**Product:** a two-axis linear Cartesian robot whose arm overhangs one side, for moving parts across a machine bed.

**Who and why**
- Builders of assembly and packing lines order one or two at a time against a line's start date. They mount the robot themselves and expect spares piece by piece.
- 200 a year. Mid-priced: cost matters, but accuracy and uptime sell it.

**Performance**
- Strokes 1,500 mm (long axis) and 450 mm (arm); speeds 2,400 and 1,200 mm/s.
- Payload 19 kg, mass centre up to 50 mm in front of the tool face.
- Full long-axis transfer, loaded, within 1.6 s; out and back every 8 s.
- Repeatability ±0.03 mm. Sag at the load, at full reach, at most 1 mm.
- 10,000 km of long-axis travel before guides or drives wear out.
- No damage if power fails at full speed.

**Room and mass**
- At most 2,050 mm long and 370 mm high, including travel.
- On the cable side, at most 260 mm from the long axis's centreline, plugs removed.
- Nothing may stand under the arm. At most 65 kg.

**Fits to**
- Bed: M8 threads in two rows 60 mm apart, pitch 200 mm; two 8 mm dowels on the centreline, 1,400 mm apart. Small extra holes beside these are allowed.
- Tooling: upright face, looking along the long axis; four M8 on 120 high × 90 mm, four M6 on 120 × 70 mm, two 8 mm dowels 120 mm apart.
- Existing control cabinet: 200 V servo drives, M12 cables, stop circuit, resistor braking without power.

**Surroundings**
- Dry factory hall, 5 to 40 °C, light dust. Earth bonding to IEC 60204-1.

**Our shop**
- Milling, turning, round grinding, sheet metal, welding and assembly. Suppliers for castings, extrusions, mouldings, forgings, coatings, circuit boards and standard machine parts.

The designer's answer:

**A screw too long to turn**

I start with the long axis, X. The arm, its carriage and the load should come to about 42 kg. A 1,500 mm move at 3 m/s², half speeding up and half slowing down, takes 2√(1.5/3) = 1.41 s, inside the 1.6 s asked.

A toothed belt reaches the speed cheaply. A 25 mm steel-cord belt gives about 0.5 MN per unit of strain, so a 3.6 m loop holds the slider with 4 × 500,000/3,600 = 560 N/mm. A 30 N change in drag then shifts it 0.05 mm, and I am allowed 0.03. A 25 mm ball screw is about a hundred times stiffer: 206,000 × 491/1,700 = 59,000 N/mm.

With a 40 mm lead, 2,400 mm/s means 3,600 rpm. The screw spans 1,754 mm between its end blocks. Even with both ends built in, it whirls at 22.4/1.754² × 5,120 × 0.025/4 = 233 rad/s, or 2,200 rpm. So the screw stands still and the nut turns.

The motor therefore sits in the slider, around the screw. A frameless 400 W stator, 66 mm across, is bonded into the slider's bore. The magnets sit on a steel sleeve with a 27 mm bore, and the nut is screwed to the sleeve's flange. Two 50 × 72 × 12 angular contact bearings take the thrust, and a 35 × 47 × 7 bearing floats at the encoder end. Every millimetre of slider adds one to the base, so I pack motor and bearings into a slider 184 mm long; the nut's flange and the encoder stand out between the buffers. The base is then 1,510 of travel + 184 + two 30 mm buffers + two 25 mm blocks = 1,804 mm.

The motor's 1.27 N·m gives 2π × 1.27 × 0.85/0.04 = 170 N, and 510 N at peak. The turning parts, about 8.4 × 10⁻⁴ kg·m², act like another 21 kg. At 3 m/s² with 30 N of drag I need 63 × 3 + 30 = 219 N. Moving for 2.83 s in every 8 s, that has an RMS value of 219 × √(2.83/8) = 130 N, below the rated 170 N.

The screw is steel and the base aluminium. A 20 K change in the hall shifts their lengths by 12 × 10⁻⁶ × 1,754 × 20 = 0.42 mm. I clamp the screw at the back end and let the front journal slide. Two opposed disc springs, pressed 0.6 mm each, keep it pulled through that change.

**A load hung off one side**

With nothing allowed under the arm, the X guides carry all the moment. At full reach the load is 598 mm from the centreline: 186 N × 0.598 = 111 N·m, and about 150 with the arm's own weight. Rails 99 mm apart turn that into 0.75 kN per block, and weight and acceleration raise it to about 1.2 kN. I buy size 15 profile rails with four preloaded blocks of 9.8 kN dynamic capacity. Guideways ground into the base would save height, but need a long profile grinder; bought rails need only milled pads. One rail lies against a shoulder. The other has 0.5 mm of slack and is lined up from the first.

The arm, Y, stands on edge because the tool face must be upright. Its mounting face is 136 mm behind the slider's middle and the tool face 70 mm in front of that. A load centred 50 mm in front of the tool face then lies, along X, only 16 mm from the middle of the X slider.

On edge, the arm hardly bends: 186 × 394³/(3 × 70,000 × 2.3 × 10⁶) = 0.02 mm. Twist matters more. The 16 mm floor gives 120 × 16³/3 = 164,000 mm⁴, so 22 N·m over 394 mm turns it 2 mrad, or 0.25 mm at the load. A 10 mm floor would twist more than three times as much and use most of the 1 mm.

The Y screw is short enough to turn. A 16 × 20 screw with 641 mm free whirls near 7,300 rpm and runs at 3,600. A 200 W rotor sits directly on its shaft, which saves a coupling. The thrust is again 170 N rated. Load, slider and turning parts need about 100 N at 3 m/s².

**Extrusions where there is length**

The long pieces are 6063-T6 extrusions, milled mainly where rails, bearings and joints sit. At 200 robots a year X alone uses 360 m of base section, enough to pay for a die. The X base weighs about 12 kg; in steel the same section would be 35 kg and break the mass limit. The XY plate, end blocks and end bells are milled from 6061 bar. Supports are 3 mm sheet steel, cut by laser and bent. Only the two end caps are moulded, since 400 identical hollow covers a year justify a simple tool.

**Cables above a passing box**

Four cables, motor and encoder for each axis, start at M12 sockets in a fixed box and run through a bought cable track. Each of its 21 straight links gives two pitches of 36 mm, so it allows 1,512 mm of travel for the 1,510 needed. The bend radius is 70 mm; a radius of 100 would add 60 mm of height and pass the limit.

The X motor's connector box is 76 mm wide. Side by side with it, the track would move out by 51 mm, and the cable side from 229 to 280 mm. So it rides underneath, and the track's rail overhangs it from supports along the outer edge. Cable holes in the boxes are 20 mm or more so that plugs pass, and grommets then close them. Toothed washers and earth leads bond the boxes, X slider, plate, bracket, Y base and Y motor; the covers over the guides and the Y slider have no bond of their own. A fault in the 200 V wiring could make the Y motor cover or the track rail live, as paint and anodising would cut both off from earth. Toothed washers, in recesses 0.6 mm deep, therefore bite into both sides of their joints: two between the cover and the Y bearing block, which the motor's screws tie to the earthed motor frame, and two between the rail and the fixed box. The Y slider and the covers over the guides lie clear of that wiring and can do without.

**Putting it together and keeping it running**

Rails go on the base first. The rotor is built on the bench and pushed into the slider, and the slider is screwed to its blocks. The screw then passes through, and each end block is tightened with the slider run up to it, so that the nut sets the line. Plate, bracket and finished arm follow, pinned and bolted, then boxes and track.

In service, each X guide block has its own grease nipple. The X screw is greased through the slot under the top cover. The encoder board is open on one side, so it lifts off without drawing the screw.

**Against the brief**

- Strokes: met, 1,500 and 450 mm, with 5 mm spare at each end.
- Speeds: met by calculation. X needs 3.84 m/s² to reach 2,400 mm/s within its stroke, about 270 N of its 510 N peak; Y needs 3.2 m/s², about 110 N of the same peak.
- Transfer and cycle: met by calculation, 1.41 s and 130 N RMS.
- Payload: met by calculation for guides and drives, 19 kg at full reach. On Y the overhung load adds only 186 × 0.095/0.072/2 = 123 N to a block of 4.3 kN capacity. The bolted joints are to be tested.
- Repeatability: to be tested. One encoder pole pair spans 1.25 mm of X travel, so much rests on how evenly the sensor divides it.
- Sag: to be tested. The arm gives 0.27 mm; guides, plate and bracket add to it.
- Life: the X rails reach (9.8/1.2)³ × 50 = 27,000 km before preload is counted. For 10,000 km a block may carry 1.68 kN, so preload and shocks may add 0.48 kN; the preload class must be chosen to suit. Y guides, nuts and bearings are still to be confirmed.
- Power failure: to be tested. At full speed X holds ½ × 63 × 2.4² = 181 J, and a buffer pair takes about 20 J. The cabinet's resistor braking must remove the rest, and its stopping distance has to be worked out. Y's load alone holds 14 J, and its smaller buffers still need a rated capacity.
- Length, height and cable side: met, 1,862, 331 and 229 mm.
- Mass: met on estimate. By assemblies I get 48 kg, piece by piece nearer 54.
- Bed and tool patterns: met. Bed bolts lie on 60 × 200 mm, dowels 1,400 mm apart; tool threads on 120 × 90 and 120 × 70 mm, dowels 120 mm apart.
- Free space under the arm: met, as all supports stand on the cable side.
- Cabinet connections: M12 as asked, but coding and encoder signals must be checked against the cabinet.
- Temperature: to be tested; the screw's springs cover 20 K either way. Light dust: to be tested.
- Earth bonding: to be tested, through the washers at the Y motor cover and track rail too. The painted lids and caps round the 200 V wiring have only their screws, and need toothed washers if these don't bond them.
- Cost: not costed.
- Spares: open. Bonded stators and rotors come only with the piece that holds them; buyers must be asked if that will do.

Two weak spots stay open. The thrust bearings stand 0.6 mm out of their seats so that the retainers always clamp them; those screws bridge a gap, and must be tightened lightly and locked with adhesive. Their hold under 510 N of thrust is still to be tested. The long X cover sags and rides on two nylon pads on the slider, which will wear; a running test must set when to replace them.

design.py (build123d, millimetres) builds the pieces and their assembly, and ends with product, the parts list, where each made piece names the folder of its shop programs. Its other words: bodies: what moves as one, the first standing still; joins: how the copies of a body hold; joints: a tree, each at 0 in the pose drawn; stops: copies that meet at the end of a range; loops: pins that close a linkage; couples: gears, screws, belts and cables; cables: drawn only; order: each copy with the way it comes from, and how far; show: about six seconds of the product at work; stands: false if it is held, hung or bolted down; mounted: what a wall, door or bench holds; limp: a chain's hinge; in_place: wound, tied or threaded where it sits; carries: the load of its use; yearly: how many are made in a year; spec: the ratings, loads, sizes and flows of such a product; drives: what moves each axis; tools: tool points with their payload; unit: two parts of one bought reducer or screw. Part 1 of 4:

FILE: design.py
"""Two-axis cantilever Cartesian robot: rotating-nut X axis (1500 mm), ball-screw Y axis (450 mm), cable track."""
import math
from collections import namedtuple

from build123d import *


# Each actuator has its own frame: x across, y along the stroke, z up from the underside of its base.
UP, DOWN, RIGHT, LEFT, BACK, FRONT = (0, 0, 1), (0, 0, -1), (1, 0, 0), (-1, 0, 0), (0, 1, 0), (0, -1, 0)
SIDES = (1, -1)
LEAD_IN = 0.5
GLUE_PLAY = 0.04
SLIP = 0.02
BEARING_PRESS = 0.007  # ground k5 seats of the inner rings
OVERTRAVEL = 5  # from each end of the stroke to its buffer
NIP = 0.6  # thrust bearings stand this far out of their seats, so that the retainers clamp even the narrowest matched pair (ISO 492)
FLOAT, BEARING_SHOULDER = 1, 2  # end room and shoulder of the floating bearings
DIE_RADIUS = 0.5  # corners of all extruded sections

# Each axis runs on two profile rails and four sealed, preloaded blocks (ISO 12090, sizes 15 and 12)
Guide = namedtuple("Guide", "size rail_h pitch m under_head shoulder high wide long body sole holes deep")
X_GUIDE = Guide(size=15, rail_h=16.2, pitch=60, m=4, under_head=10.3, shoulder=2.5, high=24, wide=34, long=58.2, body=39.2, sole=4.1, holes=26, deep=6)
Y_GUIDE = Guide(size=12, rail_h=8, pitch=25, m=3, under_head=3.5, shoulder=1.5, high=13, wide=27, long=44, body=28.4, sole=3, holes=20, deep=3.5)
PAD_H, PAD_RIM = 1, 2  # the milled pads under the rails stand out of the floor
SEAT_SLACK = 0.5  # one rail and its blocks lie against their shoulders; the other is lined up from them

# X actuator
X_STROKE, X_LEAD, X_HOME = 1500, 40, 1662
X_LEN, X_W, X_WALL_Z, X_BAND_Z, X_SLOT_Z = 1804, 145, 88, 41, 13
X_FLOOR, X_WALL_X, X_SCREW_Z = 20, 67.5, 67
X_ROW, X_RAIL_L, X_GUIDE_Y = 49.5, 1720, 51  # place and length of the rails, place of the blocks
X_CELLS = [(22, 11.5, 32, 11), (59.5, 12, 9, 14)]  # x, z, width and height of the floor's hollows
BED_ROW, BED_PITCH, BED_BOLTS, BED_HEAD_Z, BED_PIN_Y, BED_SLOT_DEEP = 30, 200, 9, 5.5, 700, 10
LABEL_Y, LABEL_Z, LABEL_L, LABEL_H, LABEL_DEEP = 772, 68, 45, 21, 0.8
X_COVER_Z, COVER_W, COVER_T, X_COVER_LIP = 115, 104, 3.5, 11
X_COVER_SCREW_X, X_COVER_SCREW_Y, X_TAB_SCREW_Y = 25, 9, 11
X_CAP_DEEP, X_CAP_H, X_CAP_R, X_CAP_WALL, X_CAP_DRAFT = 19, 117.5, 20, 2.5, 1.5
X_CAP_BROW_Z, X_CAP_BROW_BACK, X_CAP_ARCH_R, X_CAP_DISC_R, X_CAP_DISC_H = 91, 10, 39, 32.5, 1.5
X_CAP_CHIN, X_TAB_W, X_TAB_L = 0.8, 18, 20
X_PEG_L, X_PEG_SCREW_Y, SLOT_DEEP, SLOT_W = 10, 5, 5.2, 7.4
X_BLOCK_T, X_BLOCK_W, X_BLOCK_FOOT, X_BLOCK_NECK, X_BLOCK_EAR, X_BOLT_ROW = 25, 128, 110, 64, 46, 47
X_BLOCK_SLOT_DEEP = 11  # the dowel takes the pull of the screw, and lets the block be set across, in line with the nut
X_SCREW_D, X_JOURNAL_D, X_KEY_W, X_KEY_L, X_KEY_TOP = 25, 20, 6, 18, 12.5
DISC_SPRING, DISC_FREE, DISC_FITTED, SHIM = (20.4, 40, 1.5), 2.65, 2.05, (20, 28, 2)  # DIN 2093 B40, 2 kN as fitted, and DIN 988
X_SLIDER_L, X_SLIDER_Z, X_LEDGE_X, X_WING_Z, X_TROUGH_Z = 184, 117, 55, 89.5, 100.5
X_SLIDER_LOW, X_SLIDER_SIDE, X_HUMP_X = 27, 66, 43
X_MOUNT_X, X_MOUNT_Y = 64, 54
X_NIPPLE_Z, X_PORT_Y, X_LEAD_Z = 96, 24.5, 95  # the grease port lies in the outer end of each block
Buffer = namedtuple("Buffer", "d long m stud")
X_BUFFER, X_BUFFER_X, X_BUFFER_Z = Buffer(20, 30, 5, 8), 52, 55  # a pair takes 20 J in its 10 mm of travel
X_HUMP_Z, PAD_SIZE, PAD_Y = X_COVER_Z - COVER_T - 4, (60, 20, 3), 70  # the top cover rides on two pads where it sags
X_EARTH_AT = (-X_W / 2, 866, 32)  # for the machine's earth
X_MID, X_LABEL_X, X_PAD = X_CAP_DEEP + X_LEN / 2, X_W / 2 - 1, X_FLOOR + PAD_H
X_SEAT_Z, X_GREASE_Y = X_PAD + X_GUIDE.high, X_GUIDE_Y + X_PORT_Y
X_BLOCK_Y = (X_LEN - X_BLOCK_T) / 2
X_RANGE = [X_MID - X_HOME + way * (X_STROKE / 2 + OVERTRAVEL) for way in (-1, 1)]

# Hollow X motor, lengths from the middle of the slider
X_CORE_D, X_STATOR_D, X_STATOR_BORE, X_STACK, X_STACK_END = 64, 66, 44, 40, -26
WINDING_L, WINDING_IN, WINDING_OUT = 7, 2, 4  # end windings of both motors, set back from bore and rim: 3 of air to all metal
X_MAGNET_D, X_MAGNET_SEAT_D, X_SLEEVE_BORE, X_SLEEVE_D = 43, 38, 27, 42
X_THRUST_BEARING, X_TAIL_BEARING = (50, 72, 12), (35, 47, 7)  # 71910 and 6807
X_NUT_D, X_NUT_L, X_NUT_FLANGE_D, X_NUT_FLANGE_T, X_NUT_CIRCLE, X_NUT_SEAT = 40, 56, 62, 8, 52, 104
X_LOCKNUT_T, X_LOCKNUT_PITCH = 10, 1.5
X_FLANGE_W, X_FLANGE_SCREW, X_RETAINER_T, X_RETAINER_BORE = 76, 28.5, 6.35, 63.5
X_BELL_T, X_BELL_SPIGOT, X_HOOD_H, X_HOOD_ROOM, X_HOOD_WALL, X_HOOD_NOTCH = 7, 12, 13, 8.5, 4, 8
WIPER_D, WIPER_T, WIPER_SQUEEZE = 33, 3, 0.2
X_MOTOR_LEAD_Y, X_LEAD_TIE = -4, (-45, 84)

# Encoder, the same in both axes
RING_D, RING_T, RING_TRACK_R, RING_INDEX_R, RECESS_D, RECESS_DEEP = 46, 7, 20.4, 16.6, 48, 8
RING_LIP, RING_SCREW_Z, RING_SCREW_L = 1.5, 4, 5
BOARD_W, BOARD_T, BOARD_BORE, BOARD_CORNER, BOARD_GAP = 56, 1.6, 28, 8, 2
BOARD_SCREWS, BOARD_HOLE = [(a * 24, b * 13) for a in SIDES for b in SIDES], 3.2
HEADER_W, HEADER_L, HEADER_H, HEADER_X = 13.25, 4.25, 4.25, 0.9 - BOARD_W / 2  # JST GH, 8 poles

# XY plate and bracket, lengths from the middle of the X slider
PLATE_T, PLATE_FRONT, PLATE_BACK = 19, -67, 143
PLATE_SPARE_Y, PLATE_SIDE_Z = (-33, 17), 124
PLATE_TRACK_Y = (-33, 8)
PLATE_RELIEF_W, PLATE_RELIEF_L, PLATE_RELIEF_DEEP = 120, 32, 2  # passes over the end cap when the buffers are squeezed
PLATE_Z = X_SLIDER_Z + PLATE_T
BRACKET_L, BRACKET_X, BRACKET_H, BRACKET_FACE, BRACKET_FOOT, BRACKET_FOOT_T = 300, 74, 142, 136, 76, 9
BRACKET_WALL, BRACKET_BOX, BRACKET_BOX_H, BRACKET_WEB, BRACKET_WEB_Z = 8, 48, 109, 4, 56
BRACKET_WINDOW, BRACKET_ACCESS_D = (56, 30), 22
FOOT_BOLTS, FOOT_PINS, EARTH_AT = [(a * 50, y) for a in SIDES for y in (83, 121)], [(a * 62, 102) for a in SIDES], (-66, 76)
PIN_SLOT_L = 10  # of each pair of dowels, one stands in a hole and one in a slot

# Y actuator, lengths from the motor end of its base
Y_STROKE, Y_LEAD, Y_HOME, Y_START_X, Y_MID_Z, PAYLOAD = 450, 20, 111, 44, 214, 19
Y_LEN, Y_W, Y_WALL_Z, Y_SLOT_Z = 654, 120, 48.5, 15
Y_FLOOR, Y_WALL_X, Y_SCREW_Z = 16, 51, 36
Y_ROW, Y_RAIL_L, Y_RAIL_MID, Y_GUIDE_Y = 36, 595, 329, 35
Y_BOLT_ROW, Y_BOLTS_Y, Y_PINS_Y = 45, (45, 165), (70, 140)
Y_SPARE_ROW, Y_SPARE_Y, Y_KIT_Y = 35, (229, 354, 454, 604), (529, 579, 629)  # threads in the back, for other brackets
Y_END_SCREWS = [(s * x, z) for s in SIDES for x, z in ((45, 9), (55.5, 30))]
Y_END_PINS = [(s * 34, 8) for s in SIDES]
Y_END_SLOT_L, Y_END_SLOT_DEEP = 5, 5.5  # for the second dowel of each end piece
Y_END_RELIEF = 0.5  # the end pieces stand back from the mounting face of the base
Y_COVER_Z, Y_COVER_LIP, Y_COVER_SCREW_X, Y_COVER_SCREW_Y, Y_COVER_LINE_X = 68, 7, 17, 8, 25
Y_COVER_RECESS = (47, 17.5, 0.5)
Y_COVER_GAP = 0.5  # between each sawn end of the front cover and its end piece
Y_SLIDER_L, Y_SLIDER_W, Y_SLIDER_Z, Y_LEDGE_X, Y_WING_Z, Y_TROUGH_Z = 120, 135, 70, 53.5, 50, 59
TOOL_X, TOOL_M8_Y, TOOL_M6_Y = 60, 45, 35
Y_GREASE_Y, Y_GREASE_Z = -18, 54.5
Y_SLIDER_SIDE, Y_HUMP_X, Y_RISER_X = 49.5, 41.5, 12
Y_BLOCK_T, Y_CAP_T, Y_CAP_STEP, Y_CAP_STEP_Z = 14, 11, 3, 54
Y_BOSS_W, Y_BOSS_Z, Y_BLOCK_BOSS, Y_CAP_BOSS = 86, 20, 18, 14
Y_BUFFER, Y_BUFFER_X, Y_BUFFER_Z = Buffer(12, 21, 4, 7), 35, 51
Y_PAD = Y_FLOOR + PAD_H
Y_SHOULDER_Z, Y_SEAT_Z = Y_PAD + Y_GUIDE.shoulder, Y_PAD + Y_GUIDE.high
Y_RANGE = [Y_BLOCK_BOSS + Y_BUFFER.long + Y_SLIDER_L / 2 - Y_HOME + y for y in (0, Y_STROKE + 2 * OVERTRAVEL)]
Y_HOOD_L, Y_HOOD_Z, Y_HOOD_WALL, Y_HOOD_CAP_T = 101, 2, 1.8, 10
Y_HOOD_SCREWS, Y_HOOD_GROMMET = [(45, 20), (-45, 60)], (38, -98)

# Y screw and motor
Y_SCREW_D, Y_ROTOR_SEAT_D, Y_THRUST_BEARING, Y_TAIL_BEARING = 16, 10, (12, 28, 8), (8, 22, 7)  # 7001 and 608
Y_NUT_D, Y_NUT_L, Y_NUT_FLANGE_D, Y_NUT_FLANGE_T = 32, 50, 50, 10
Y_NUT_SCREWS = [(a * 17.5, b * 10) for a in SIDES for b in SIDES]
Y_SPIGOT_L, Y_RETAINER_D, Y_RETAINER_T, Y_RETAINER_BORE, Y_RETAINER_CIRCLE = 2.6, 46, 3.04, 24, 37
Y_FRAME_W, Y_FRAME_L, Y_FRAME_BORE, Y_FRAME_SCREW, Y_FRAME_LEAD, Y_FRAME_EARTH = 58, 68, 50, 23.5, 58, (16, 28)
Y_STATOR_D, Y_STATOR_BORE, Y_MAGNET_D, Y_STACK, Y_STACK_END = 52, 29, 28, 34, -32
Y_BELL_T, Y_BELL_SPIGOT, Y_BELL_HEAD = 14, 5, 8.5
Y_BELL_Y = -Y_BLOCK_T - Y_FRAME_L
Y_BLOCK_TOP, Y_THRUST_DEEP = Y_BLOCK_T + Y_SPIGOT_L, 2 * Y_THRUST_BEARING[2] - NIP
Y_THRUST_Y = -Y_BLOCK_TOP - NIP

# Cable track, its rail and the boxes
SHEET_T, BEND_R = 3.04, 3
TRACK_X, TRACK_W, TRACK_H, TRACK_PITCH, TRACK_PIVOT, TRACK_START = -154, 104, 36, 36, 4, 897
TRACK_R, TRACK_STRAIGHT, TRACK_BENT, TRACK_SCREW_X = 70, 21, 5, 42  # each straight link gives two pitches of travel: 1512
FIXED_END_L, FIXED_END_SCREW_Y, MOVING_END_L, MOVING_END_SCREW_Y = 36.5, -13, 34, 48
TRACK_WINDOW_X, TRACK_WINDOW_W, TRACK_WINDOW_L, FIXED_WINDOW_Y, MOVING_WINDOW_Y = -25, 44, 14, 9, 22
RAIL_Z, RAIL_FRONT, RAIL_L, RAIL_INNER, RAIL_OUTER, RAIL_DECK, RAIL_RIB = 150, 787, 1020, -91, -224, 4, 9
RAIL_GROOVES, RAIL_PORT_X, RAIL_FLANGE_T, RAIL_FLANGE_H = (-210, -175, -135, -100), -157, 6, 37
LEG_W, LEG_FOOT, LEG_H, LEG_HOLE_X, LEG_Y, LEG_SCREW_Z = 22, 61, 138, 53, (1077, 1598), (119, 131)
POST_COLUMN, POST_TOE, POST_TOE_H, POST_ARM, POST_ARM_Z, POST_ARM_H, POST_FLANGE = 21, 61, 20, 52, 46, 16, 24
POST_FOOT, STAY_FOOT, POST_Y, STAY_Y = (14, 61, 30), (44, 61, 24), (958, 1795), 1476  # feet: from, to, forward
STAY_BOLTS_X = [52]
POST_BOLTS_X = [*STAY_BOLTS_X, 21]  # the heel bolt keeps the rail from tipping
TRACK_BRACKET_Y, TRACK_BRACKET_W, TRACK_BRACKET_SHELF, TRACK_BRACKET_Z = -20.5, 89, 141, 118
TRACK_BRACKET_FLANGE, TRACK_BRACKET_FLANGE_Z, TRACK_BRACKET_TIES = 14.5, (122, 280), [(-47, 178), (-47, 237), (-5, 178)]
BOX_W, BOX_L, BOX_WALL, BOX_POST, BOX_FLUTE, BOX_SCREW_IN, LID_T = 58, 60, 2.5, 8, 0.8, 5, 7
JUNCTION_AT, JUNCTION_H, GROMMET_D, GROMMET_HOLE = (-43, -6), 96, 42, 34
CABLE_HOLE = 20  # passes the largest plug; a slit grommet then closes it
LOCK_WASHER_T, WASHER_ROOM = 0.6, 0.5  # toothed washers, as tightened; those that bond two pieces lie in recesses so much wider
JUNCTION_ENTRY, JUNCTION_EXIT_Z, JUNCTION_STUD_Z, JUNCTION_PLUGS_X, JUNCTION_PLUG_Z = (-14, 224), 157, 190, (-53, -33), 203
FIXED_BOX_AT, FIXED_BOX_H, FIXED_STUD = (-186, 903), 64, (10, 24)
FIXED_SOCKETS = [(s * 13, z) for z in (36, 10) for s in SIDES]  # they face away from the robot, 26 apart
RAIL_NOTCH_L, RAIL_NOTCH_Z = 54, 131  # in the rail's flange, round the upper plugs
X_BOX_W, X_BOX_H, X_BOX_WALL, X_BOX_L, X_BOX_Y, X_BOX_TOP, X_BOX_SPACER = 76.2, 63.5, 3.2, 148, -42, 118, 4.76
X_BOX_CAP_T, X_BOX_PLUG_L, X_BOX_BOSS = 6, 8, (66, 44, 4)
X_BOX_SCREWS_Y, X_BOX_SCREW_Z, X_BOX_ENTRY_X, X_BOX_ENTRIES_Y = (-27, 14), 109.5, -92, (3, -55)
X_BOX_LEADS = [(X_MOTOR_LEAD_Y, X_LEAD_Z), (-95, 103.5)]
X_BOX_PLUGS, X_BOX_STUD = [(-135, -50), (-95, -74)], (-110, -22)
X_BOX_X = -X_W / 2 - X_BOX_SPACER - X_BOX_W / 2
X_BOX_Z = X_BOX_TOP - X_BOX_H / 2
X_ENCODER_LEAD_Y = -X_SLIDER_L / 2 - X_BELL_T - BOARD_GAP - BOARD_T - HEADER_H / 2
RAIL_INSIDE = RAIL_OUTER + RAIL_FLANGE_T
TRACK_TURN = 180 / TRACK_BENT
TRACK_TURN_MAX = 2 * math.degrees(math.asin(TRACK_PITCH / 2 / (TRACK_R - TRACK_H / 2 + TRACK_PIVOT)))
TRACK_LOW_Z = RAIL_Z + TRACK_H - TRACK_PIVOT
TRACK_HIGH_Z = TRACK_LOW_Z + TRACK_PITCH / math.sin(math.radians(TRACK_TURN / 2))
TRACK_EASE = math.degrees(math.asin((TRACK_HIGH_Z - TRACK_LOW_Z) / TRACK_PITCH / 2 - sum(math.sin(math.radians(k * TRACK_TURN)) for k in (1, 2))))
TRACK_BEND_Y = TRACK_START + FIXED_END_L + TRACK_STRAIGHT * TRACK_PITCH
SHELF_Z = TRACK_HIGH_Z - TRACK_PIVOT


# ---------------------------------------------------------------- features

COARSE = {3: 0.5, 4: 0.7, 5: 0.8, 6: 1, 8: 1.25}
CLEARANCE = {3: 3.4, 4: 4.5, 5: 5.5, 6: 6.6, 8: 9}
COUNTERBORE = {3: 6.5, 4: 8, 5: 10, 8: 14}
DRILL_POINT = 0.182  # height of a 140 degree point over its diameter
Holes = namedtuple("Holes", "kind d points into depth through bore sink pitch pilot", defaults=(True, None, None, None, None))


def drilled(d, points, into, depth, through=True):
    return Holes("drill", d, points, into, depth, through)


def for_screws(m, points, into, depth, bore=0, sink=False):
    """Clearance holes for M screws, plain, counterbored so deep, or countersunk."""
    return Holes("drill", CLEARANCE[m], points, into, depth, True, (COUNTERBORE[m], bore) if bore else None, 2.24 * m if sink else None)


def tapped(m, points, into, depth, through=False, pitch=None, pilot=None):
    pitch = pitch or COARSE[m]
    return Holes("tap", m, points, into, depth, through, pitch=pitch, pilot=depth if through else pilot or depth + 3 * pitch)


def reamed(d, points, into, depth, through=False, pilot=None):
    return Holes("ream", d, points, into, depth, through, pilot=depth if through else pilot or depth + 1)


def pilot_d(holes):
    return {"drill": holes.d, "tap": round(holes.d - (holes.pitch or 0) + 0.01, 1), "ream": round(holes.d - 0.2, 1)}[holes.kind]


def outline(points, radius=0, mirrored=False):
    """A closed outline as a sketch of its own; a point's third number is its own corner radius."""
    if mirrored:
        points = [*points, *[(-p[0], *p[1:]) for p in reversed(points)]]
    if sum(a[0] * b[1] - a[1] * b[0] for a, b in zip(points, [*points[1:], points[0]])) < 0:
        points = points[::-1]
    with BuildSketch() as sketch:
        Polygon(*[p[:2] for p in points], align=None)
        for size in {p[2] if len(p) > 2 else radius for p in points} - {0}:
            corners = [Vector(p[:2]) for p in points if (p[2] if len(p) > 2 else radius) == size]
            fillet([v for v in sketch.vertices() if any((Vector(v) - c).length < 1e-6 for c in corners)], size)
    return sketch.sketch


def half_section(points):
    """(radius, z) points, ready to revolve about Z."""
    return Plane.XZ * outline(points)


def seats(holes, lift=0):
    """Where the heads of the screws bear, z pointing out of the holes."""
    down = (holes.bore[1] if holes.bore else 0) - lift
    return [Plane(Vector(p) + Vector(holes.into) * down, z_dir=-Vector(holes.into)).location for p in holes.points]


def hole_form(holes):
    r, pilot, depth = holes.d / 2, pilot_d(holes) / 2, holes.pilot or holes.depth
    mouth = [(r, 0)]
    if holes.bore:
        mouth = [(holes.bore[0] / 2, 0), (holes.bore[0] / 2, -holes.bore[1]), (r, -holes.bore[1])]
    if holes.sink or holes.kind == "ream":
        wide = (holes.sink or holes.d + 2 * LEAD_IN) / 2
        mouth = [(wide, 0), (r, r - wide)]
    floor = [(0, -holes.depth)]
    if not holes.through:
        floor = [(pilot, -holes.depth), (pilot, -depth)] * (pilot < r) + [(0, -depth - 2 * pilot * DRILL_POINT)]
    with BuildPart() as form:
        revolve(half_section([(0, 0), *mouth, (r, -holes.depth), *floor]), Axis.Z)
    return form.part


def cut_holes(table):
    for holes in table.values():
        form = hole_form(holes)
        with Locations(*[Plane(p, z_dir=-Vector(holes.into)) for p in holes.points]):
            add(form, mode=Mode.SUBTRACT)


def block(xs, ys, zs, mode=Mode.ADD):
    with Locations((sum(xs) / 2, sum(ys) / 2, sum(zs) / 2)):
        Box(abs(xs[1] - xs[0]), abs(ys[1] - ys[0]), abs(zs[1] - zs[0]), mode=mode)


def seat(d, deep, at, into):
    """A bored seat with a lead-in."""
    with BuildPart() as form:
        revolve(half_section([(0, 0), (d / 2 + LEAD_IN, 0), (d / 2, -LEAD_IN), (d / 2, -deep), (0, -deep)]), Axis.Z)
    with Locations(Plane(at, z_dir=-Vector(into))):
        add(form.part, mode=Mode.SUBTRACT)


def spigot(d, high):
    """A register that stands on z = 0 and points down, with a lead-in."""
    r = (d - SLIP) / 2
    revolve(half_section([(0, 0), (r, 0), (r, LEAD_IN - high), (r - LEAD_IN, -high), (0, -high)]), Axis.Z)


def circle_of(d, count, z, start=0):
    return [(d / 2 * math.cos(a), d / 2 * math.sin(a), z) for a in (math.radians(start + k * 360 / count) for k in range(count))]


def square_of(half, z):
    return [(a * half, b * half, z) for a in SIDES for b in SIDES]


def t_slot(x, z):
    """Slot for M4 nuts (ISO 4032, 7 across flats) in a wall at x, from below to above."""
    side = [(x, 2.2), (x - 1.6, 2.2), (x - 1.6, SLOT_W / 2), (x - SLOT_DEEP, SLOT_W / 2)]
    return [(a, z - b) for a, b in side] + [(a, z + b) for a, b in reversed(side)]


def pin_slot(at, up, along=RIGHT, d=8, length=PIN_SLOT_L):
    """Takes a dowel across, and leaves it free along its length."""
    with BuildSketch(Plane(at, x_dir=along, z_dir=up)) as slot:
        SlotOverall(length, d + SLIP)
    return slot.sketch


def along_y(section, length):
    extrude(Plane.XZ * section, amount=length / 2, both=True)


# ---------------------------------------------------------------- seats of the guides

def rail_screws(guide, length):
    count = (length - guide.size) // guide.pitch + 1
    return [(k - (count - 1) / 2) * guide.pitch for k in range(count)]


def block_screws(guide, row, y, across):
    """(x, y) of the inner (across = -1) or outer screws of a slider's four blocks."""
    return [(s * (row + across * guide.holes / 2), end * y + along * guide.holes / 2) for s in SIDES for end in SIDES for along in SIDES]


def rail_seat(guide, row, wall, pad, stock, slack):
    """From a base's wall over shoulder and pad down to its floor; stock is left for milling."""
    edge, rim, top = row + guide.size / 2 + (-stock if stock else slack), row - guide.size / 2 - PAD_RIM, pad + guide.shoulder
    return [(wall, top, 1), (edge, top, 0), (edge, pad + stock, 0), (rim + 2 * stock, pad + stock, 0), (rim - 2 * PAD_H, pad - PAD_H)]


def block_seat(guide, row, side, low, high, stock, slack):
    """From the underside of a slider's keel up its flank, and out over the blocks; stock is left for milling."""
    flank, off = row - guide.wide / 2, stock if stock else -slack
    return [(flank - 2, low), (flank + off, low + 2 + off, 0), (flank + off, high - stock, 0), (side, high - stock, 0)]


def guided_section(half):
    """An outline from its half, which has the slack of the left-hand seat or none."""
    return outline([*half(0), *[(-p[0], *p[1:]) for p in reversed(half(SEAT_SLACK))]], DIE_RADIUS)


def cover_section(top, lip, radius):
    half = COVER_W / 2
    return outline([(half - COVER_T, top - COVER_T, 2), (half - COVER_T, top - lip), (half, top - lip), (half, top, radius)], DIE_RADIUS, True)


# ---------------------------------------------------------------- X axis, fixed pieces

X_SOLE = (BED_ROW - 9, X_W / 2 - 7)


def x_base_section(stock=0):
    half = X_W / 2
    with BuildSketch() as section:
        add(guided_section(lambda slack: [
            (X_SOLE[0] - 2, 1), (X_SOLE[0] + 2 * stock, -stock), (X_SOLE[1] - stock, -stock), (half, 6), *t_slot(half, X_SLOT_Z), (half, X_BAND_Z), (X_LABEL_X, X_BAND_Z + 1),
            (X_LABEL_X, X_WALL_Z, 1), (X_WALL_X, X_WALL_Z), *rail_seat(X_GUIDE, X_ROW, X_WALL_X, X_PAD, stock, slack)]))
        for x, z, width, high in X_CELLS:
            with Locations(*[(s * x, z) for s in SIDES]):
                RectangleRounded(width, high, 3, mode=Mode.SUBTRACT)
    return section.sketch


X_BASE_HOLES = {
    "bed bolts": for_screws(8, [(s * BED_ROW, (k - BED_BOLTS // 2) * BED_PITCH, X_FLOOR) for s in SIDES for k in range(BED_BOLTS)], DOWN, X_FLOOR, bore=X_FLOOR - BED_HEAD_Z),
    "rail screws": tapped(X_GUIDE.m, [(s * X_ROW, y, X_PAD) for s in SIDES for y in rail_screws(X_GUIDE, X_RAIL_L)], DOWN, 11),
    "end block screws": tapped(8, [(s * X_BOLT_ROW, end * X_BLOCK_Y, X_PAD) for end in SIDES for s in SIDES], DOWN, X_PAD, True),
    "end block pins": reamed(8 - SLIP, [(0, end * X_BLOCK_Y, X_FLOOR) for end in SIDES], DOWN, X_FLOOR, True),
    "bed pin": reamed(8, [(0, BED_PIN_Y, X_FLOOR)], DOWN, X_FLOOR, True),
    **{f"peg screws, {name}": tapped(3, [(s * (X_W / 2 - SLOT_DEEP), end * (X_LEN / 2 - X_PEG_SCREW_Y), X_SLOT_Z) for end in SIDES], (-s, 0, 0), 4, True) for name, s in (("right", 1), ("left", -1))},
    "earth": tapped(4, [X_EARTH_AT], RIGHT, X_W / 2 - X_WALL_X, True),
}


def x_labels():
    with BuildSketch() as labels:
        with Locations(*[(end * LABEL_Y, LABEL_Z) for end in SIDES]):
            RectangleRounded(LABEL_L, LABEL_H, 3)
    return labels.sketch


def x_bed_slot():
    return pin_slot((0, -BED_PIN_Y, 0), DOWN, BACK)


def make_x_base():
    with BuildPart() as part:
        along_y(x_base_section(), X_LEN)
        for s in SIDES:
            extrude(Plane.YZ.offset(s * X_LABEL_X) * x_labels(), amount=LABEL_DEEP, dir=(-s, 0, 0), mode=Mode.SUBTRACT)
        extrude(x_bed_slot(), amount=-BED_SLOT_DEEP, mode=Mode.SUBTRACT)
        cut_holes(X_BASE_HOLES)
    return part.part


X_COVER_HOLES = {
    "screws": for_screws(4, [(s * X_COVER_SCREW_X, end * (X_LEN / 2 - X_COVER_SCREW_Y), X_COVER_Z) for end in SIDES for s in SIDES], DOWN, COVER_T, sink=True),
    "tab screws": for_screws(3, [(0, end * (X_LEN / 2 - X_TAB_SCREW_Y), X_COVER_Z) for end in SIDES], DOWN, COVER_T),
}


def x_cover_section():
    return cover_section(X_COVER_Z, X_COVER_LIP, 5)


def make_x_top_cover():
    with BuildPart() as part:
        along_y(x_cover_section(), X_LEN)
        cut_holes(X_COVER_HOLES)
    return part.part


X_BLOCK_H = X_COVER_Z - COVER_T - X_PAD
X_BLOCK_BORE_Z, X_KEYWAY_W, X_KEYWAY_TOP = X_SCREW_Z - X_PAD, X_KEY_W + SLIP, X_KEY_TOP + 0.3
X_BLOCK_HOLES = {
    "screw journal": reamed(X_JOURNAL_D, [(0, -X_BLOCK_T / 2, X_BLOCK_BORE_Z)], BACK, X_BLOCK_T, True),
    "base screws": for_screws(8, [(s * X_BOLT_ROW, 0, X_BLOCK_EAR) for s in SIDES], DOWN, X_BLOCK_EAR),
    "cover screws": tapped(4, [(s * X_COVER_SCREW_X, X_BLOCK_T / 2 - X_COVER_SCREW_Y, X_BLOCK_H) for s in SIDES], DOWN, 10),
    "tab screw": tapped(3, [(0, X_BLOCK_T / 2 - X_TAB_SCREW_Y, X_BLOCK_H)], DOWN, 8),
}


def x_block_outline():
    """Its foot stands on the rails' pads; its ears meet the buffers."""
    foot, ear, neck = X_BLOCK_FOOT / 2, X_BLOCK_W / 2, X_BLOCK_NECK / 2
    return outline([(foot, 0, 1), (ear, 2 * (ear - foot)), (ear, X_BLOCK_EAR), (neck, X_BLOCK_EAR, 6.5), (neck, X_BLOCK_H)], 2, True)


def x_block_slot():
    return pin_slot((0, 0, 0), DOWN)


def make_x_end_block():
    with BuildPart() as part:
        along_y(x_block_outline(), X_BLOCK_T)
        extrude(x_block_slot(), amount=-X_BLOCK_SLOT_DEEP, mode=Mode.SUBTRACT)
        cut_holes(X_BLOCK_HOLES)
        block((-X_KEYWAY_W / 2, X_KEYWAY_W / 2), (-X_BLOCK_T, X_BLOCK_T), (X_BLOCK_BORE_Z, X_BLOCK_BORE_Z + X_KEYWAY_TOP), Mode.SUBTRACT)  # takes a DIN 6885 key, 6 x 6
    return part.part


def x_cap_body(wall):
    """The end cap's outside, or with wall the room inside it; it stands on z = 0, y is the height."""
    half, deep, top = X_W / 2 - wall, X_CAP_DEEP - wall, X_CAP_H - wall
    if wall:
        rim, deep = [(half - 5.5, wall, 2), (half, wall + 4.7, 2)], deep - X_CAP_CHIN / 2
    else:
        rim = [(half - 7, 0), (half, 6), (half, X_SLOT_Z - 2.6), (half - 0.8, X_SLOT_Z - 1.6), (half - 0.8, X_SLOT_Z + 1.6), (half, X_SLOT_Z + 2.6), (half, X_BAND_Z), (half - 0.5, X_BAND_Z + 1)]
    with BuildPart() as body:
        extrude(outline([*rim, (rim[-1][0], top, X_CAP_R - wall)], mirrored=True), amount=deep, taper=X_CAP_DRAFT)
        brow = [(X_CAP_BROW_Z - wall / 4, deep), (X_CAP_H - wall / 4, deep - X_CAP_BROW_BACK), (X_CAP_H + 1, deep + 1), (X_CAP_BROW_Z - 1, deep + 1)]
        extrude(Plane.YZ * outline(brow), amount=X_W, both=True, mode=Mode.SUBTRACT)
        face, slope = body.faces().filter_by(lambda f: f.normal_at().Z > 0.5)
        fillet(list(set(face.edges()) ^ set(slope.edges())), 1)
        if not wall:
            chin = [(-1, deep - X_CAP_CHIN), (X_BAND_Z - 0.5, deep - X_CAP_CHIN), (X_BAND_Z, deep + 1), (-1, deep + 1)]
            extrude(Plane.YZ * outline(chin), amount=X_W, both=True, mode=Mode.SUBTRACT)
        with Locations((0, X_SCREW_Z, deep - X_CAP_BROW_BACK)):
            Cone(X_CAP_ARCH_R - wall + 0.5, X_CAP_ARCH_R - wall, X_CAP_BROW_BACK, 180, align=(Align.CENTER, Align.MIN, Align.MIN))
        with Locations((0, X_SCREW_Z, deep - 1)):
            Cone(X_CAP_DISC_R - wall + 0.5, X_CAP_DISC_R - wall, X_CAP_DISC_H + 1, align=(Align.CENTER, Align.CENTER, Align.MIN))
    return body.part


X_PEG_X, X_PEG_R = X_CELLS[1][0], X_CELLS[1][2] / 2 - 0.15
X_CAP_HOLES = {
    "tab screw": for_screws(3, [(0, X_CAP_H, -X_TAB_SCREW_Y)], FRONT, X_CAP_WALL, sink=True),
    **{f"peg, {name}": drilled(3.2, [(s * (X_PEG_X + X_PEG_R), X_SLOT_Z, -X_PEG_SCREW_Y)], (-s, 0, 0), 2.5) for name, s in (("right", 1), ("left", -1))},
}


def x_cap_moulding():
    with BuildPart() as tab:
        extrude(Pos(0, X_CAP_H - X_CAP_WALL / 2) * outline([(X_TAB_W / 2, -X_CAP_WALL / 2), (X_TAB_W / 2, X_CAP_WALL / 2)], mirrored=True), amount=-X_TAB_L, taper=0.6)
        with BuildSketch(Plane.XZ):
            SlotOverall(2 * X_TAB_L - 0.2, X_TAB_W + 0.2, rotation=90)
        extrude(amount=-2 * X_CAP_H, mode=Mode.INTERSECT)
    with BuildPart() as peg:  # enters a hollow of the base, where a set screw in the T-slot pins it
        root = X_CAP_DEEP - X_CAP_WALL
        revolve(half_section([(3, -X_PEG_L), (X_PEG_R - 0.3, -X_PEG_L), (X_PEG_R - 0.1, 0.5 - X_PEG_L), (X_PEG_R + 0.15, root), (2.75, root)]), Axis.Z)
    with BuildPart() as part:
        add(x_cap_body(0))
        add(x_cap_body(X_CAP_WALL), mode=Mode.SUBTRACT)
        add(tab.part)
        with Locations(*[(s * X_PEG_X, X_SLOT_Z) for s in SIDES]):
            add(peg.part)
    return part.part


def make_x_end_cap():
    with BuildPart() as part:
        add(x_cap_moulding())
        cut_holes(X_CAP_HOLES)
    return part.part


# ---------------------------------------------------------------- X slider and its hollow motor

def x_slider_section(stock=0):
    half = X_W / 2
    with BuildSketch() as section:
        add(guided_section(lambda slack: [
            *block_seat(X_GUIDE, X_ROW, X_SLIDER_SIDE, X_SLIDER_LOW, X_SEAT_Z, stock, slack), (X_SLIDER_SIDE, X_WING_Z, 1), (half, X_WING_Z, 1), (half, X_SLIDER_Z + stock, stock),
            (X_LEDGE_X, X_SLIDER_Z + stock, stock), (X_LEDGE_X, X_TROUGH_Z, 1.5), (X_HUMP_X, X_TROUGH_Z, 1.5), (X_HUMP_X, X_HUMP_Z, 2)]))
        with Locations((0, X_SCREW_Z)):
            Circle(X_CORE_D / 2, mode=Mode.SUBTRACT)
    return section.sketch


ENDS, FLANKS = (("back", 1), ("front", -1)), (("right", 1), ("left", -1))
X_BLOCK_HEAD_Z, X_RISER_D = X_SEAT_Z + 45, 4.5
X_SLIDER_HOLES = {
    "plate screws": tapped(8, [(a * X_MOUNT_X, b * X_MOUNT_Y, X_SLIDER_Z) for a in SIDES for b in SIDES], DOWN, 21.7, pilot=24),
    "plate pins": reamed(8 - SLIP, [(s * X_MOUNT_X, 0, X_SLIDER_Z) for s in SIDES], DOWN, 10),
    **{f"block screws, {name}": for_screws(X_GUIDE.m, [(x, y, top) for x, y in block_screws(X_GUIDE, X_ROW, X_GUIDE_Y, across)], DOWN, top - X_SEAT_Z, bore=top - X_BLOCK_HEAD_Z)
       for name, across, top in (("inner", -1, X_HUMP_Z), ("outer", 1, X_SLIDER_Z))},
    "grease risers": drilled(X_RISER_D, [(s * X_ROW, end * X_GREASE_Y, X_SEAT_Z) for end in SIDES for s in SIDES], UP, X_NIPPLE_Z + 1 - X_SEAT_Z, False),
    **{f"motor flange, {name}": tapped(4, [(x, end * X_SLIDER_L / 2, X_SCREW_Z + z) for x, z, _ in square_of(X_FLANGE_SCREW, 0)], (0, -end, 0), 12) for name, end in ENDS},
    **{f"buffers, {name}": tapped(X_BUFFER.m, [(s * X_BUFFER_X, end * X_SLIDER_L / 2, X_BUFFER_Z) for s in SIDES], (0, -end, 0), X_BUFFER.stud + 1.5) for name, end in ENDS},
    **{f"nipples, {name}": tapped(6, [(s * X_MOUNT_X, end * X_SLIDER_L / 2, X_NIPPLE_Z) for s in SIDES], (0, -end, 0), 8, pilot=X_SLIDER_L / 2 - X_GREASE_Y + 2) for name, end in ENDS},
    **{f"grease, {name}": tapped(4, [(s * X_W / 2, end * X_GREASE_Y, X_NIPPLE_Z) for end in SIDES], (-s, 0, 0), 5.5, pilot=X_W / 2 - X_ROW) for name, s in FLANKS},
    "spare": tapped(4, [(X_W / 2, y, 98.5) for y in (27, 45)], LEFT, 8),
    "spare pin": drilled(2.5, [(X_W / 2, 36, 98.5)], LEFT, 4, False),
    "box screws": tapped(4, [(-X_W / 2, y, X_BOX_SCREW_Z) for y in X_BOX_SCREWS_Y], RIGHT, 10),
    "motor lead": drilled(7, [(-X_W / 2, X_MOTOR_LEAD_Y, X_LEAD_Z)], RIGHT, 66, False),
    "tie mount": tapped(3, [(X_LEAD_TIE[0], -X_SLIDER_L / 2, X_LEAD_TIE[1])], BACK, 6),
}
X_THRUST_DEEP, X_STATOR_DEEP = 2 * X_THRUST_BEARING[2] - NIP, X_SLIDER_L / 2 + X_STACK_END


def make_x_slider():
    with BuildPart() as part:
        along_y(x_slider_section(), X_SLIDER_L)
        seat(X_THRUST_BEARING[1], X_THRUST_DEEP, (0, X_SLIDER_L / 2, X_SCREW_Z), FRONT)
        seat(X_STATOR_D, X_STATOR_DEEP, (0, -X_SLIDER_L / 2, X_SCREW_Z), BACK)
        cut_holes(X_SLIDER_HOLES)
    return part.part


X_THRUST_Y = X_SLIDER_L / 2 - X_THRUST_DEEP
X_TAIL_Y = -X_SLIDER_L / 2 + X_BELL_SPIGOT
X_SLEEVE_TIP = -X_SLIDER_L / 2 - X_BELL_T + RING_LIP + 0.5
X_THREAD_START, X_THREAD_END, X_RELIEF_D, X_RELIEF_W = X_THRUST_Y - X_LOCKNUT_T - 2, X_THRUST_Y - 1, 47.6, 3
X_NUT_FLOOR = X_NUT_SEAT - X_NUT_L - 2
X_SLEEVE_HOLES = {"nut screws": tapped(4, circle_of(X_NUT_CIRCLE, 6, X_NUT_SEAT), DOWN, 7.6, pilot=9.6)}


X_THRUST_END = X_SLIDER_L / 2 + NIP


def x_sleeve_outside(stock=0):
    """(radius, length) from the encoder end to the nut flange; stock is left on both bearing seats."""
    magnets, body, screwed, flange = (d / 2 for d in (X_MAGNET_SEAT_D, X_SLEEVE_D, X_THRUST_BEARING[0], X_NUT_FLANGE_D))
    tail, thrust = ((bearing[0] + BEARING_PRESS) / 2 + stock for bearing in (X_TAIL_BEARING, X_THRUST_BEARING))
    neck, back = X_NUT_SEAT - X_NUT_L - 8, X_THRUST_END
    return [(tail - LEAD_IN, X_SLEEVE_TIP), (tail, X_SLEEVE_TIP + LEAD_IN), (tail, X_TAIL_Y), (magnets - LEAD_IN, X_TAIL_Y), (magnets, X_TAIL_Y + LEAD_IN),
            (magnets, X_STACK_END), (body, X_STACK_END), (body, neck - 3), (body + 3, neck), (body + 3, X_THREAD_START), (screwed, X_THREAD_START + 1),
            (screwed, X_THREAD_END + 1), (thrust, X_THREAD_END + 2), (thrust, back), (screwed + 2.5, back), (screwed + 2.5, back + 0.6), (flange, back + 0.6), (flange, X_NUT_SEAT)]


def make_x_rotor_sleeve():
    with BuildPart() as part:
        revolve(half_section([*x_sleeve_outside(), (X_NUT_D / 2 + LEAD_IN, X_NUT_SEAT), (X_NUT_D / 2, X_NUT_SEAT - LEAD_IN), (X_NUT_D / 2, X_NUT_FLOOR),
                              (X_SLEEVE_BORE / 2, X_NUT_FLOOR), (X_SLEEVE_BORE / 2, X_SLEEVE_TIP)]), Axis.Z)
        add(tube(X_RELIEF_D, X_NUT_FLANGE_D, X_THREAD_END, X_THREAD_END + X_RELIEF_W), mode=Mode.SUBTRACT)
        cut_holes(X_SLEEVE_HOLES)
    return part.part


X_LOCKNUT_NOSE = 56
X_LOCKNUT_HOLES = {f"spanner {k}": drilled(4, [(s * X_NUT_FLANGE_D / 2, 0, 4.5)], (-s, 0, 0), 3, False) for k, s in enumerate(SIDES, 1)}


def x_locknut_outside():
    """(radius, length) from the nose, which bears on the inner ring, to the back."""
    outer, nose = X_NUT_FLANGE_D / 2, X_LOCKNUT_NOSE / 2
    return [(nose, X_LOCKNUT_T), (nose, X_LOCKNUT_T - 1), (outer, X_LOCKNUT_T - 1.5), (outer, 0)]


def make_x_rotor_locknut():
    bore = X_THRUST_BEARING[0] / 2
    with BuildPart() as part:
        revolve(half_section([(bore, X_LOCKNUT_T), *x_locknut_outside(), (bore, 0)]), Axis.Z)
        cut_holes(X_LOCKNUT_HOLES)
    return part.part


def x_flange():
    return outline([(X_FLANGE_W / 2, -X_FLANGE_W / 2), (X_FLANGE_W / 2, X_FLANGE_W / 2)], 6, True)


def make_x_bearing_retainer():
    with BuildPart() as part:
        with BuildSketch():
            add(x_flange())
            Circle(X_RETAINER_BORE / 2, mode=Mode.SUBTRACT)
            with Locations(*square_of(X_FLANGE_SCREW, 0)):
                Circle(CLEARANCE[4] / 2, mode=Mode.SUBTRACT)
        extrude(amount=X_RETAINER_T)
    return part.part


def bell_holes(high, width, half, head=0):
    return {"flange screws": for_screws(4, square_of(half, high), DOWN, high, bore=head),
            "board screws": tapped(3, [(x, y, high) for x, y in BOARD_SCREWS], DOWN, 6.5),
            "way to the ring's set screw": drilled(CLEARANCE[3], [(0, width / 2, high - RING_SCREW_Z)], FRONT, (width - RECESS_D) / 2 + 0.5)}


def end_bell(flange, high, register, deep, bearing, table):
    """Carries the floating bearing on one side and the encoder board on the other."""
    with BuildPart() as part:
        extrude(flange, amount=high)
        spigot(register, deep)
        seat(bearing[1], bearing[2] + FLOAT, (0, 0, -deep), UP)
        with Locations((0, 0, high)):
            Cylinder(RECESS_D / 2, 2 * RECESS_DEEP, mode=Mode.SUBTRACT)
        Cylinder(bearing[1] / 2 - BEARING_SHOULDER, 4 * (high + deep), mode=Mode.SUBTRACT)
        cut_holes(table)
    return part.part


X_BELL_HOLES = bell_holes(X_BELL_T, X_FLANGE_W, X_FLANGE_SCREW)


def make_x_end_bell():
    return end_bell(x_flange(), X_BELL_T, X_STATOR_D, X_BELL_SPIGOT, X_TAIL_BEARING, X_BELL_HOLES)


X_HOOD_HOLES = {"screws": for_screws(4, square_of(X_FLANGE_SCREW, X_HOOD_H), DOWN, X_HOOD_H, bore=4.5)}


def x_hood_room():
    half, corner = X_FLANGE_W / 2 - X_HOOD_WALL, 18
    return outline([(half - corner, -half), (half, corner - half), (half, half - corner), (half - corner, half)], 6, True)


def make_x_encoder_cover():
    with BuildPart() as part:
        extrude(x_flange(), amount=X_HOOD_H)
        extrude(x_hood_room(), amount=X_HOOD_ROOM, mode=Mode.SUBTRACT)
        block((-X_FLANGE_W, 0), (-X_HOOD_NOTCH / 2, X_HOOD_NOTCH / 2), (0, X_HOOD_ROOM), Mode.SUBTRACT)
        Cylinder(X_SLEEVE_BORE / 2, 3 * X_HOOD_H, mode=Mode.SUBTRACT)
        seat(WIPER_D, WIPER_T, (0, 0, X_HOOD_H), DOWN)
        cut_holes(X_HOOD_HOLES)
    return part.part


def board_outline():
    """From one end of the bore's arc round to the other: the board is open below, so that it lifts off the X screw."""
    half, mouth = BOARD_W / 2, BOARD_BORE / 2
    side = [(mouth, 0), (mouth, -half), (half - BOARD_CORNER, -half), (half, BOARD_CORNER - half), (half, half - BOARD_CORNER), (half - BOARD_CORNER, half)]
    return [*side, *[(-x, y) for x, y in reversed(side)]]


def make_encoder_board():
    with BuildPart() as part:
        with BuildSketch():
            Polygon(*board_outline(), align=None)
            Circle(BOARD_BORE / 2, mode=Mode.SUBTRACT)
            with Locations(*BOARD_SCREWS):
                Circle(BOARD_HOLE / 2, mode=Mode.SUBTRACT)
        extrude(amount=BOARD_T)
    return part.part


# ---------------------------------------------------------------- XY plate and bracket

PLATE_HOLES = {
    "slider screws": for_screws(8, [(a * X_MOUNT_X, b * X_MOUNT_Y, PLATE_T) for a in SIDES for b in SIDES], DOWN, PLATE_T, bore=8.5),
    "slider pin": reamed(8 + SLIP, [(X_MOUNT_X, 0, PLATE_T)], DOWN, PLATE_T, True),
    "bracket bolts": tapped(8, [(x, y, PLATE_T) for x, y in FOOT_BOLTS], DOWN, PLATE_T, True),
    "bracket pins": reamed(8 - SLIP, [(x, y, PLATE_T) for x, y in FOOT_PINS], DOWN, 11),
    "junction box": tapped(4, [(JUNCTION_AT[0] + 4 + s * 11, 0, PLATE_T) for s in SIDES], DOWN, 10),
    "track bracket": tapped(5, [(-X_W / 2, y, PLATE_SIDE_Z - X_SLIDER_Z) for y in PLATE_TRACK_Y], RIGHT, 10),
    "spare": tapped(5, [(X_W / 2, y, PLATE_SIDE_Z - X_SLIDER_Z) for y in PLATE_SPARE_Y], LEFT, 10),
}


def plate_outline():
    return outline([(X_W / 2, PLATE_FRONT), (X_W / 2, PLATE_BACK)], 1.5, True)


def plate_relief():
    return outline([(PLATE_RELIEF_W / 2, PLATE_BACK - PLATE_RELIEF_L), (PLATE_RELIEF_W / 2, PLATE_BACK + 16)], 7, True)


def plate_slot():
    return pin_slot((-X_MOUNT_X, 0, PLATE_T), UP)


def make_xy_plate():
    with BuildPart() as part:
        extrude(plate_outline(), amount=PLATE_T)
        extrude(plate_relief(), amount=PLATE_RELIEF_DEEP, mode=Mode.SUBTRACT)
        extrude(plate_slot(), amount=-PLATE_T, mode=Mode.SUBTRACT)
        cut_holes(PLATE_HOLES)
    return part.part


BRACKET_PAD_Z = 17


def bracket_section(stock=0):
    """(y, z) from the corner between the face for the Y base and the underside; stock is left on both."""
    inner, outer, top = BRACKET_WALL, BRACKET_BOX - BRACKET_WEB, BRACKET_BOX_H - BRACKET_WEB
    with BuildSketch() as section:
        add(outline([(-BRACKET_FOOT, -stock), (BRACKET_BOX, -stock), (BRACKET_BOX, BRACKET_WEB_Z), (BRACKET_BOX - 1, BRACKET_WEB_Z + 1.5), (BRACKET_BOX, BRACKET_WEB_Z + 3),
                     (BRACKET_BOX, BRACKET_BOX_H, 3), (inner, BRACKET_BOX_H, 2), (inner, BRACKET_H, 2), (-stock, BRACKET_H), (-stock, BRACKET_PAD_Z + 1), (1, BRACKET_PAD_Z),
                     (1, BRACKET_FOOT_T, 3), (-BRACKET_FOOT, BRACKET_FOOT_T, 1.5)], DIE_RADIUS))
        low = BRACKET_WEB_Z + BRACKET_WEB
        for cell in ([(inner, 7), (outer, 7), (outer, BRACKET_WEB_Z), (inner, BRACKET_WEB_Z)],
                     [(inner, low), (outer - 4, low), (inner, top - 7)], [(outer, top), (inner, top), (outer, low)]):
            add(outline(cell, 2), mode=Mode.SUBTRACT)
    return section.sketch


BRACKET_MID_Z = Y_MID_Z - PLATE_Z
# The bracket takes the Y axis to either side, so its bolt holes are symmetric.
BRACKET_BOLTS = [(way * (Y_START_X + y - BRACKET_X), 0, BRACKET_MID_Z + s * Y_BOLT_ROW) for s in SIDES for way in SIDES for y in Y_BOLTS_Y]
BRACKET_Y_PINS = [(Y_START_X + y - BRACKET_X, 0, BRACKET_MID_Z) for y in Y_PINS_Y]
BRACKET_FOOT_PINS = [(x - BRACKET_X, y - BRACKET_FACE, 0) for x, y in FOOT_PINS]
BRACKET_HOLES = {
    "Y bolts": for_screws(8, BRACKET_BOLTS, BACK, BRACKET_WALL),
    "Y pin": reamed(8 + SLIP, BRACKET_Y_PINS[:1], BACK, BRACKET_WALL, True),
    "foot bolts": for_screws(8, [(x - BRACKET_X, y - BRACKET_FACE, 0) for x, y in FOOT_BOLTS], UP, BRACKET_FOOT_T),
    "foot pin": reamed(8 + SLIP, BRACKET_FOOT_PINS[:1], UP, BRACKET_FOOT_T, True),
    "earth": tapped(4, [(EARTH_AT[0] - BRACKET_X, EARTH_AT[1] - BRACKET_FACE, 0)], UP, BRACKET_FOOT_T, True),
}


def bracket_slots():
    return pin_slot(BRACKET_FOOT_PINS[1], DOWN), pin_slot(BRACKET_Y_PINS[1], FRONT)

def bracket_windows():
    """A socket reaches the lower bolts through the back wall."""
    with BuildSketch(Plane((0, BRACKET_BOX, BRACKET_MID_Z - Y_BOLT_ROW), x_dir=RIGHT, z_dir=BACK)) as windows:
        RectangleRounded(*BRACKET_WINDOW, 5)
        with Locations(*[(way * (Y_START_X + Y_BOLTS_Y[1] - BRACKET_X), 0) for way in SIDES]):
            Circle(BRACKET_ACCESS_D / 2)
    return windows.sketch


def make_xy_bracket():
    with BuildPart() as part:
        extrude(Plane.YZ * bracket_section(), amount=BRACKET_L / 2, both=True)
        for cut, wall in zip((*bracket_slots(), bracket_windows()), (BRACKET_FOOT_T, BRACKET_WALL, BRACKET_WEB)):
            extrude(cut, amount=-wall, mode=Mode.SUBTRACT)
        cut_holes(BRACKET_HOLES)
    return part.part


# ---------------------------------------------------------------- Y axis

def y_base_section(stock=0):
    half = Y_W / 2
    with BuildSketch() as section:
        add(guided_section(lambda slack: [
            (half - 7 - stock, -stock), (half, 6), *t_slot(half, Y_SLOT_Z), (half, 22), (half - 0.5, 23), (half - 0.5, 37), (half, 38), (half - 1.5, Y_WALL_Z, 1),
            (Y_WALL_X, Y_WALL_Z), *rail_seat(Y_GUIDE, Y_ROW, Y_WALL_X, Y_PAD, stock, slack)]))
        with Locations(*[(s * 17, Y_FLOOR / 2) for s in SIDES]):
            RectangleRounded(22, Y_FLOOR / 2, 2.5, mode=Mode.SUBTRACT)
    return section.sketch


Y_BASE_HOLES = {
    "rail screws": tapped(Y_GUIDE.m, [(s * Y_ROW, Y_RAIL_MID + y, Y_PAD) for s in SIDES for y in rail_screws(Y_GUIDE, Y_RAIL_L)], DOWN, 7.5),
    "bracket bolts": tapped(8, [(s * Y_BOLT_ROW, y, 0) for s in SIDES for y in Y_BOLTS_Y], UP, Y_SHOULDER_Z, True),
    "spare": tapped(8, [(s * Y_SPARE_ROW, y, 0) for s in SIDES for y in Y_SPARE_Y], UP, Y_SHOULDER_Z, True),
    "kit screws": tapped(5, [(s * Y_BOLT_ROW, y, 0) for s in SIDES for y in Y_KIT_Y], UP, 10),
    "kit pins": reamed(6, [(0, y, 0) for y in (Y_KIT_Y[0], Y_SPARE_Y[-1])], UP, 8),
    "bracket pins": reamed(8 - SLIP, [(0, y, 0) for y in Y_PINS_Y], UP, 9),
    **{f"end screws, {name}": tapped(4, [(x, y, z) for x, z in Y_END_SCREWS], into, 10) for name, y, into in (("motor", 0, BACK), ("far", Y_LEN, FRONT))},
    **{f"end pins, {name}": reamed(4 - SLIP, [(x, y, z) for x, z in Y_END_PINS], into, 7, pilot=7) for name, y, into in (("motor", 0, BACK), ("far", Y_LEN, FRONT))},
}


def make_y_base():
    with BuildPart() as part:
        extrude(Plane.XZ * y_base_section(), amount=Y_LEN, dir=BACK)
        cut_holes(Y_BASE_HOLES)
    return part.part


def y_cover_section():
    with BuildSketch() as section:
        add(cover_section(Y_COVER_Z, Y_COVER_LIP, 2.5))
        add(outline([(Y_COVER_LINE_X - 1.2, Y_COVER_Z + 0.5), (Y_COVER_LINE_X, Y_COVER_Z - 0.7), (Y_COVER_LINE_X + 1.2, Y_COVER_Z + 0.5)]), mode=Mode.SUBTRACT)
    return section.sketch


Y_COVER_HOLES = {name: for_screws(3, [(s * Y_COVER_SCREW_X, y, Y_COVER_Z - low) for s in SIDES], DOWN, COVER_T - low, sink=True)
                 for name, y, low in (("motor end", Y_COVER_SCREW_Y, Y_COVER_RECESS[2]), ("far end", Y_LEN - Y_COVER_SCREW_Y, 0))}


def y_cover_recess():
    return outline([(Y_COVER_RECESS[0] / 2, -8), (Y_COVER_RECESS[0] / 2, Y_COVER_RECESS[1])], 2.5, True)


def make_y_front_cover():
    with BuildPart() as part:
        extrude(Plane.XZ.offset(-Y_COVER_GAP) * y_cover_section(), amount=Y_LEN - 2 * Y_COVER_GAP, dir=BACK)
        extrude(Pos(0, 0, Y_COVER_Z) * y_cover_recess(), amount=-Y_COVER_RECESS[2], mode=Mode.SUBTRACT)
        cut_holes(Y_COVER_HOLES)
    return part.part


Y_NUT_SEAT_L, Y_SLIDER_LOW, Y_SLIDER_BACK_Z, Y_CORE_D = Y_NUT_L + 2, Y_FLOOR + 1.5, Y_COVER_Z - COVER_T - 2, Y_NUT_D - 0.8
Y_BLOCK_HEAD_Z = Y_SEAT_Z + 22


def y_slider_section(stock=0):
    half = Y_SLIDER_W / 2
    with BuildSketch() as section:
        add(guided_section(lambda slack: [
            *block_seat(Y_GUIDE, Y_ROW, Y_SLIDER_SIDE, Y_SLIDER_LOW, Y_SEAT_Z, stock, slack), (Y_SLIDER_SIDE, Y_WING_Z, 1), (half, Y_WING_Z, 1), (half, Y_SLIDER_Z + stock, stock),
            (Y_LEDGE_X, Y_SLIDER_Z + stock, stock), (Y_LEDGE_X, Y_TROUGH_Z, 1), (Y_HUMP_X, Y_TROUGH_Z, 1), (Y_HUMP_X, Y_SLIDER_BACK_Z, 1.5)]))
        with Locations((0, Y_SCREW_Z)):
            Circle(Y_CORE_D / 2, mode=Mode.SUBTRACT)
    return section.sketch


Y_SLIDER_HOLES = {
    # Tool face: 4 x M8 on 90 x 120, 4 x M6 on 70 x 120, 2 x 8 H7
    "tool M8": tapped(8, [(a * TOOL_X, b * TOOL_M8_Y, Y_SLIDER_Z) for a in SIDES for b in SIDES], DOWN, Y_SLIDER_Z - Y_WING_Z, True),
    "tool M6": tapped(6, [(a * TOOL_X, b * TOOL_M6_Y, Y_SLIDER_Z) for a in SIDES for b in SIDES], DOWN, 13),
    "tool pins": reamed(8, [(s * TOOL_X, 0, Y_SLIDER_Z) for s in SIDES], DOWN, 10),
    **{f"block screws, {name}": for_screws(Y_GUIDE.m, [(x, y, top) for x, y in block_screws(Y_GUIDE, Y_ROW, Y_GUIDE_Y, across)], DOWN, top - Y_SEAT_Z, bore=top - Y_BLOCK_HEAD_Z)
       for name, across, top in (("inner", -1, Y_SLIDER_BACK_Z), ("outer", 1, Y_TROUGH_Z))},
    "grease risers": tapped(4, [(s * Y_RISER_X, Y_GREASE_Y, Y_SLIDER_BACK_Z) for s in SIDES], DOWN, 5.5, pilot=Y_SLIDER_BACK_Z - Y_SCREW_Z - 7),
    "nut screws": tapped(4, [(x, -Y_SLIDER_L / 2, Y_SCREW_Z + z) for x, z in Y_NUT_SCREWS], BACK, 12),
    **{f"grease, {name}": tapped(6, [(s * Y_SLIDER_W / 2, Y_GREASE_Y, Y_GREASE_Z)], (-s, 0, 0), 7.5, pilot=Y_SLIDER_W / 2 - Y_RISER_X - 0.5) for name, s in FLANKS},
    **{f"spare, {name}": tapped(3, [(s * Y_SLIDER_W / 2, -54, Y_GREASE_Z)], (-s, 0, 0), 6) for name, s in FLANKS},
}


def make_y_slider():
    with BuildPart() as part:
        along_y(y_slider_section(), Y_SLIDER_L)
        seat(Y_NUT_D, Y_NUT_SEAT_L, (0, -Y_SLIDER_L / 2, Y_SCREW_Z), BACK)
        cut_holes(Y_SLIDER_HOLES)
    return part.part
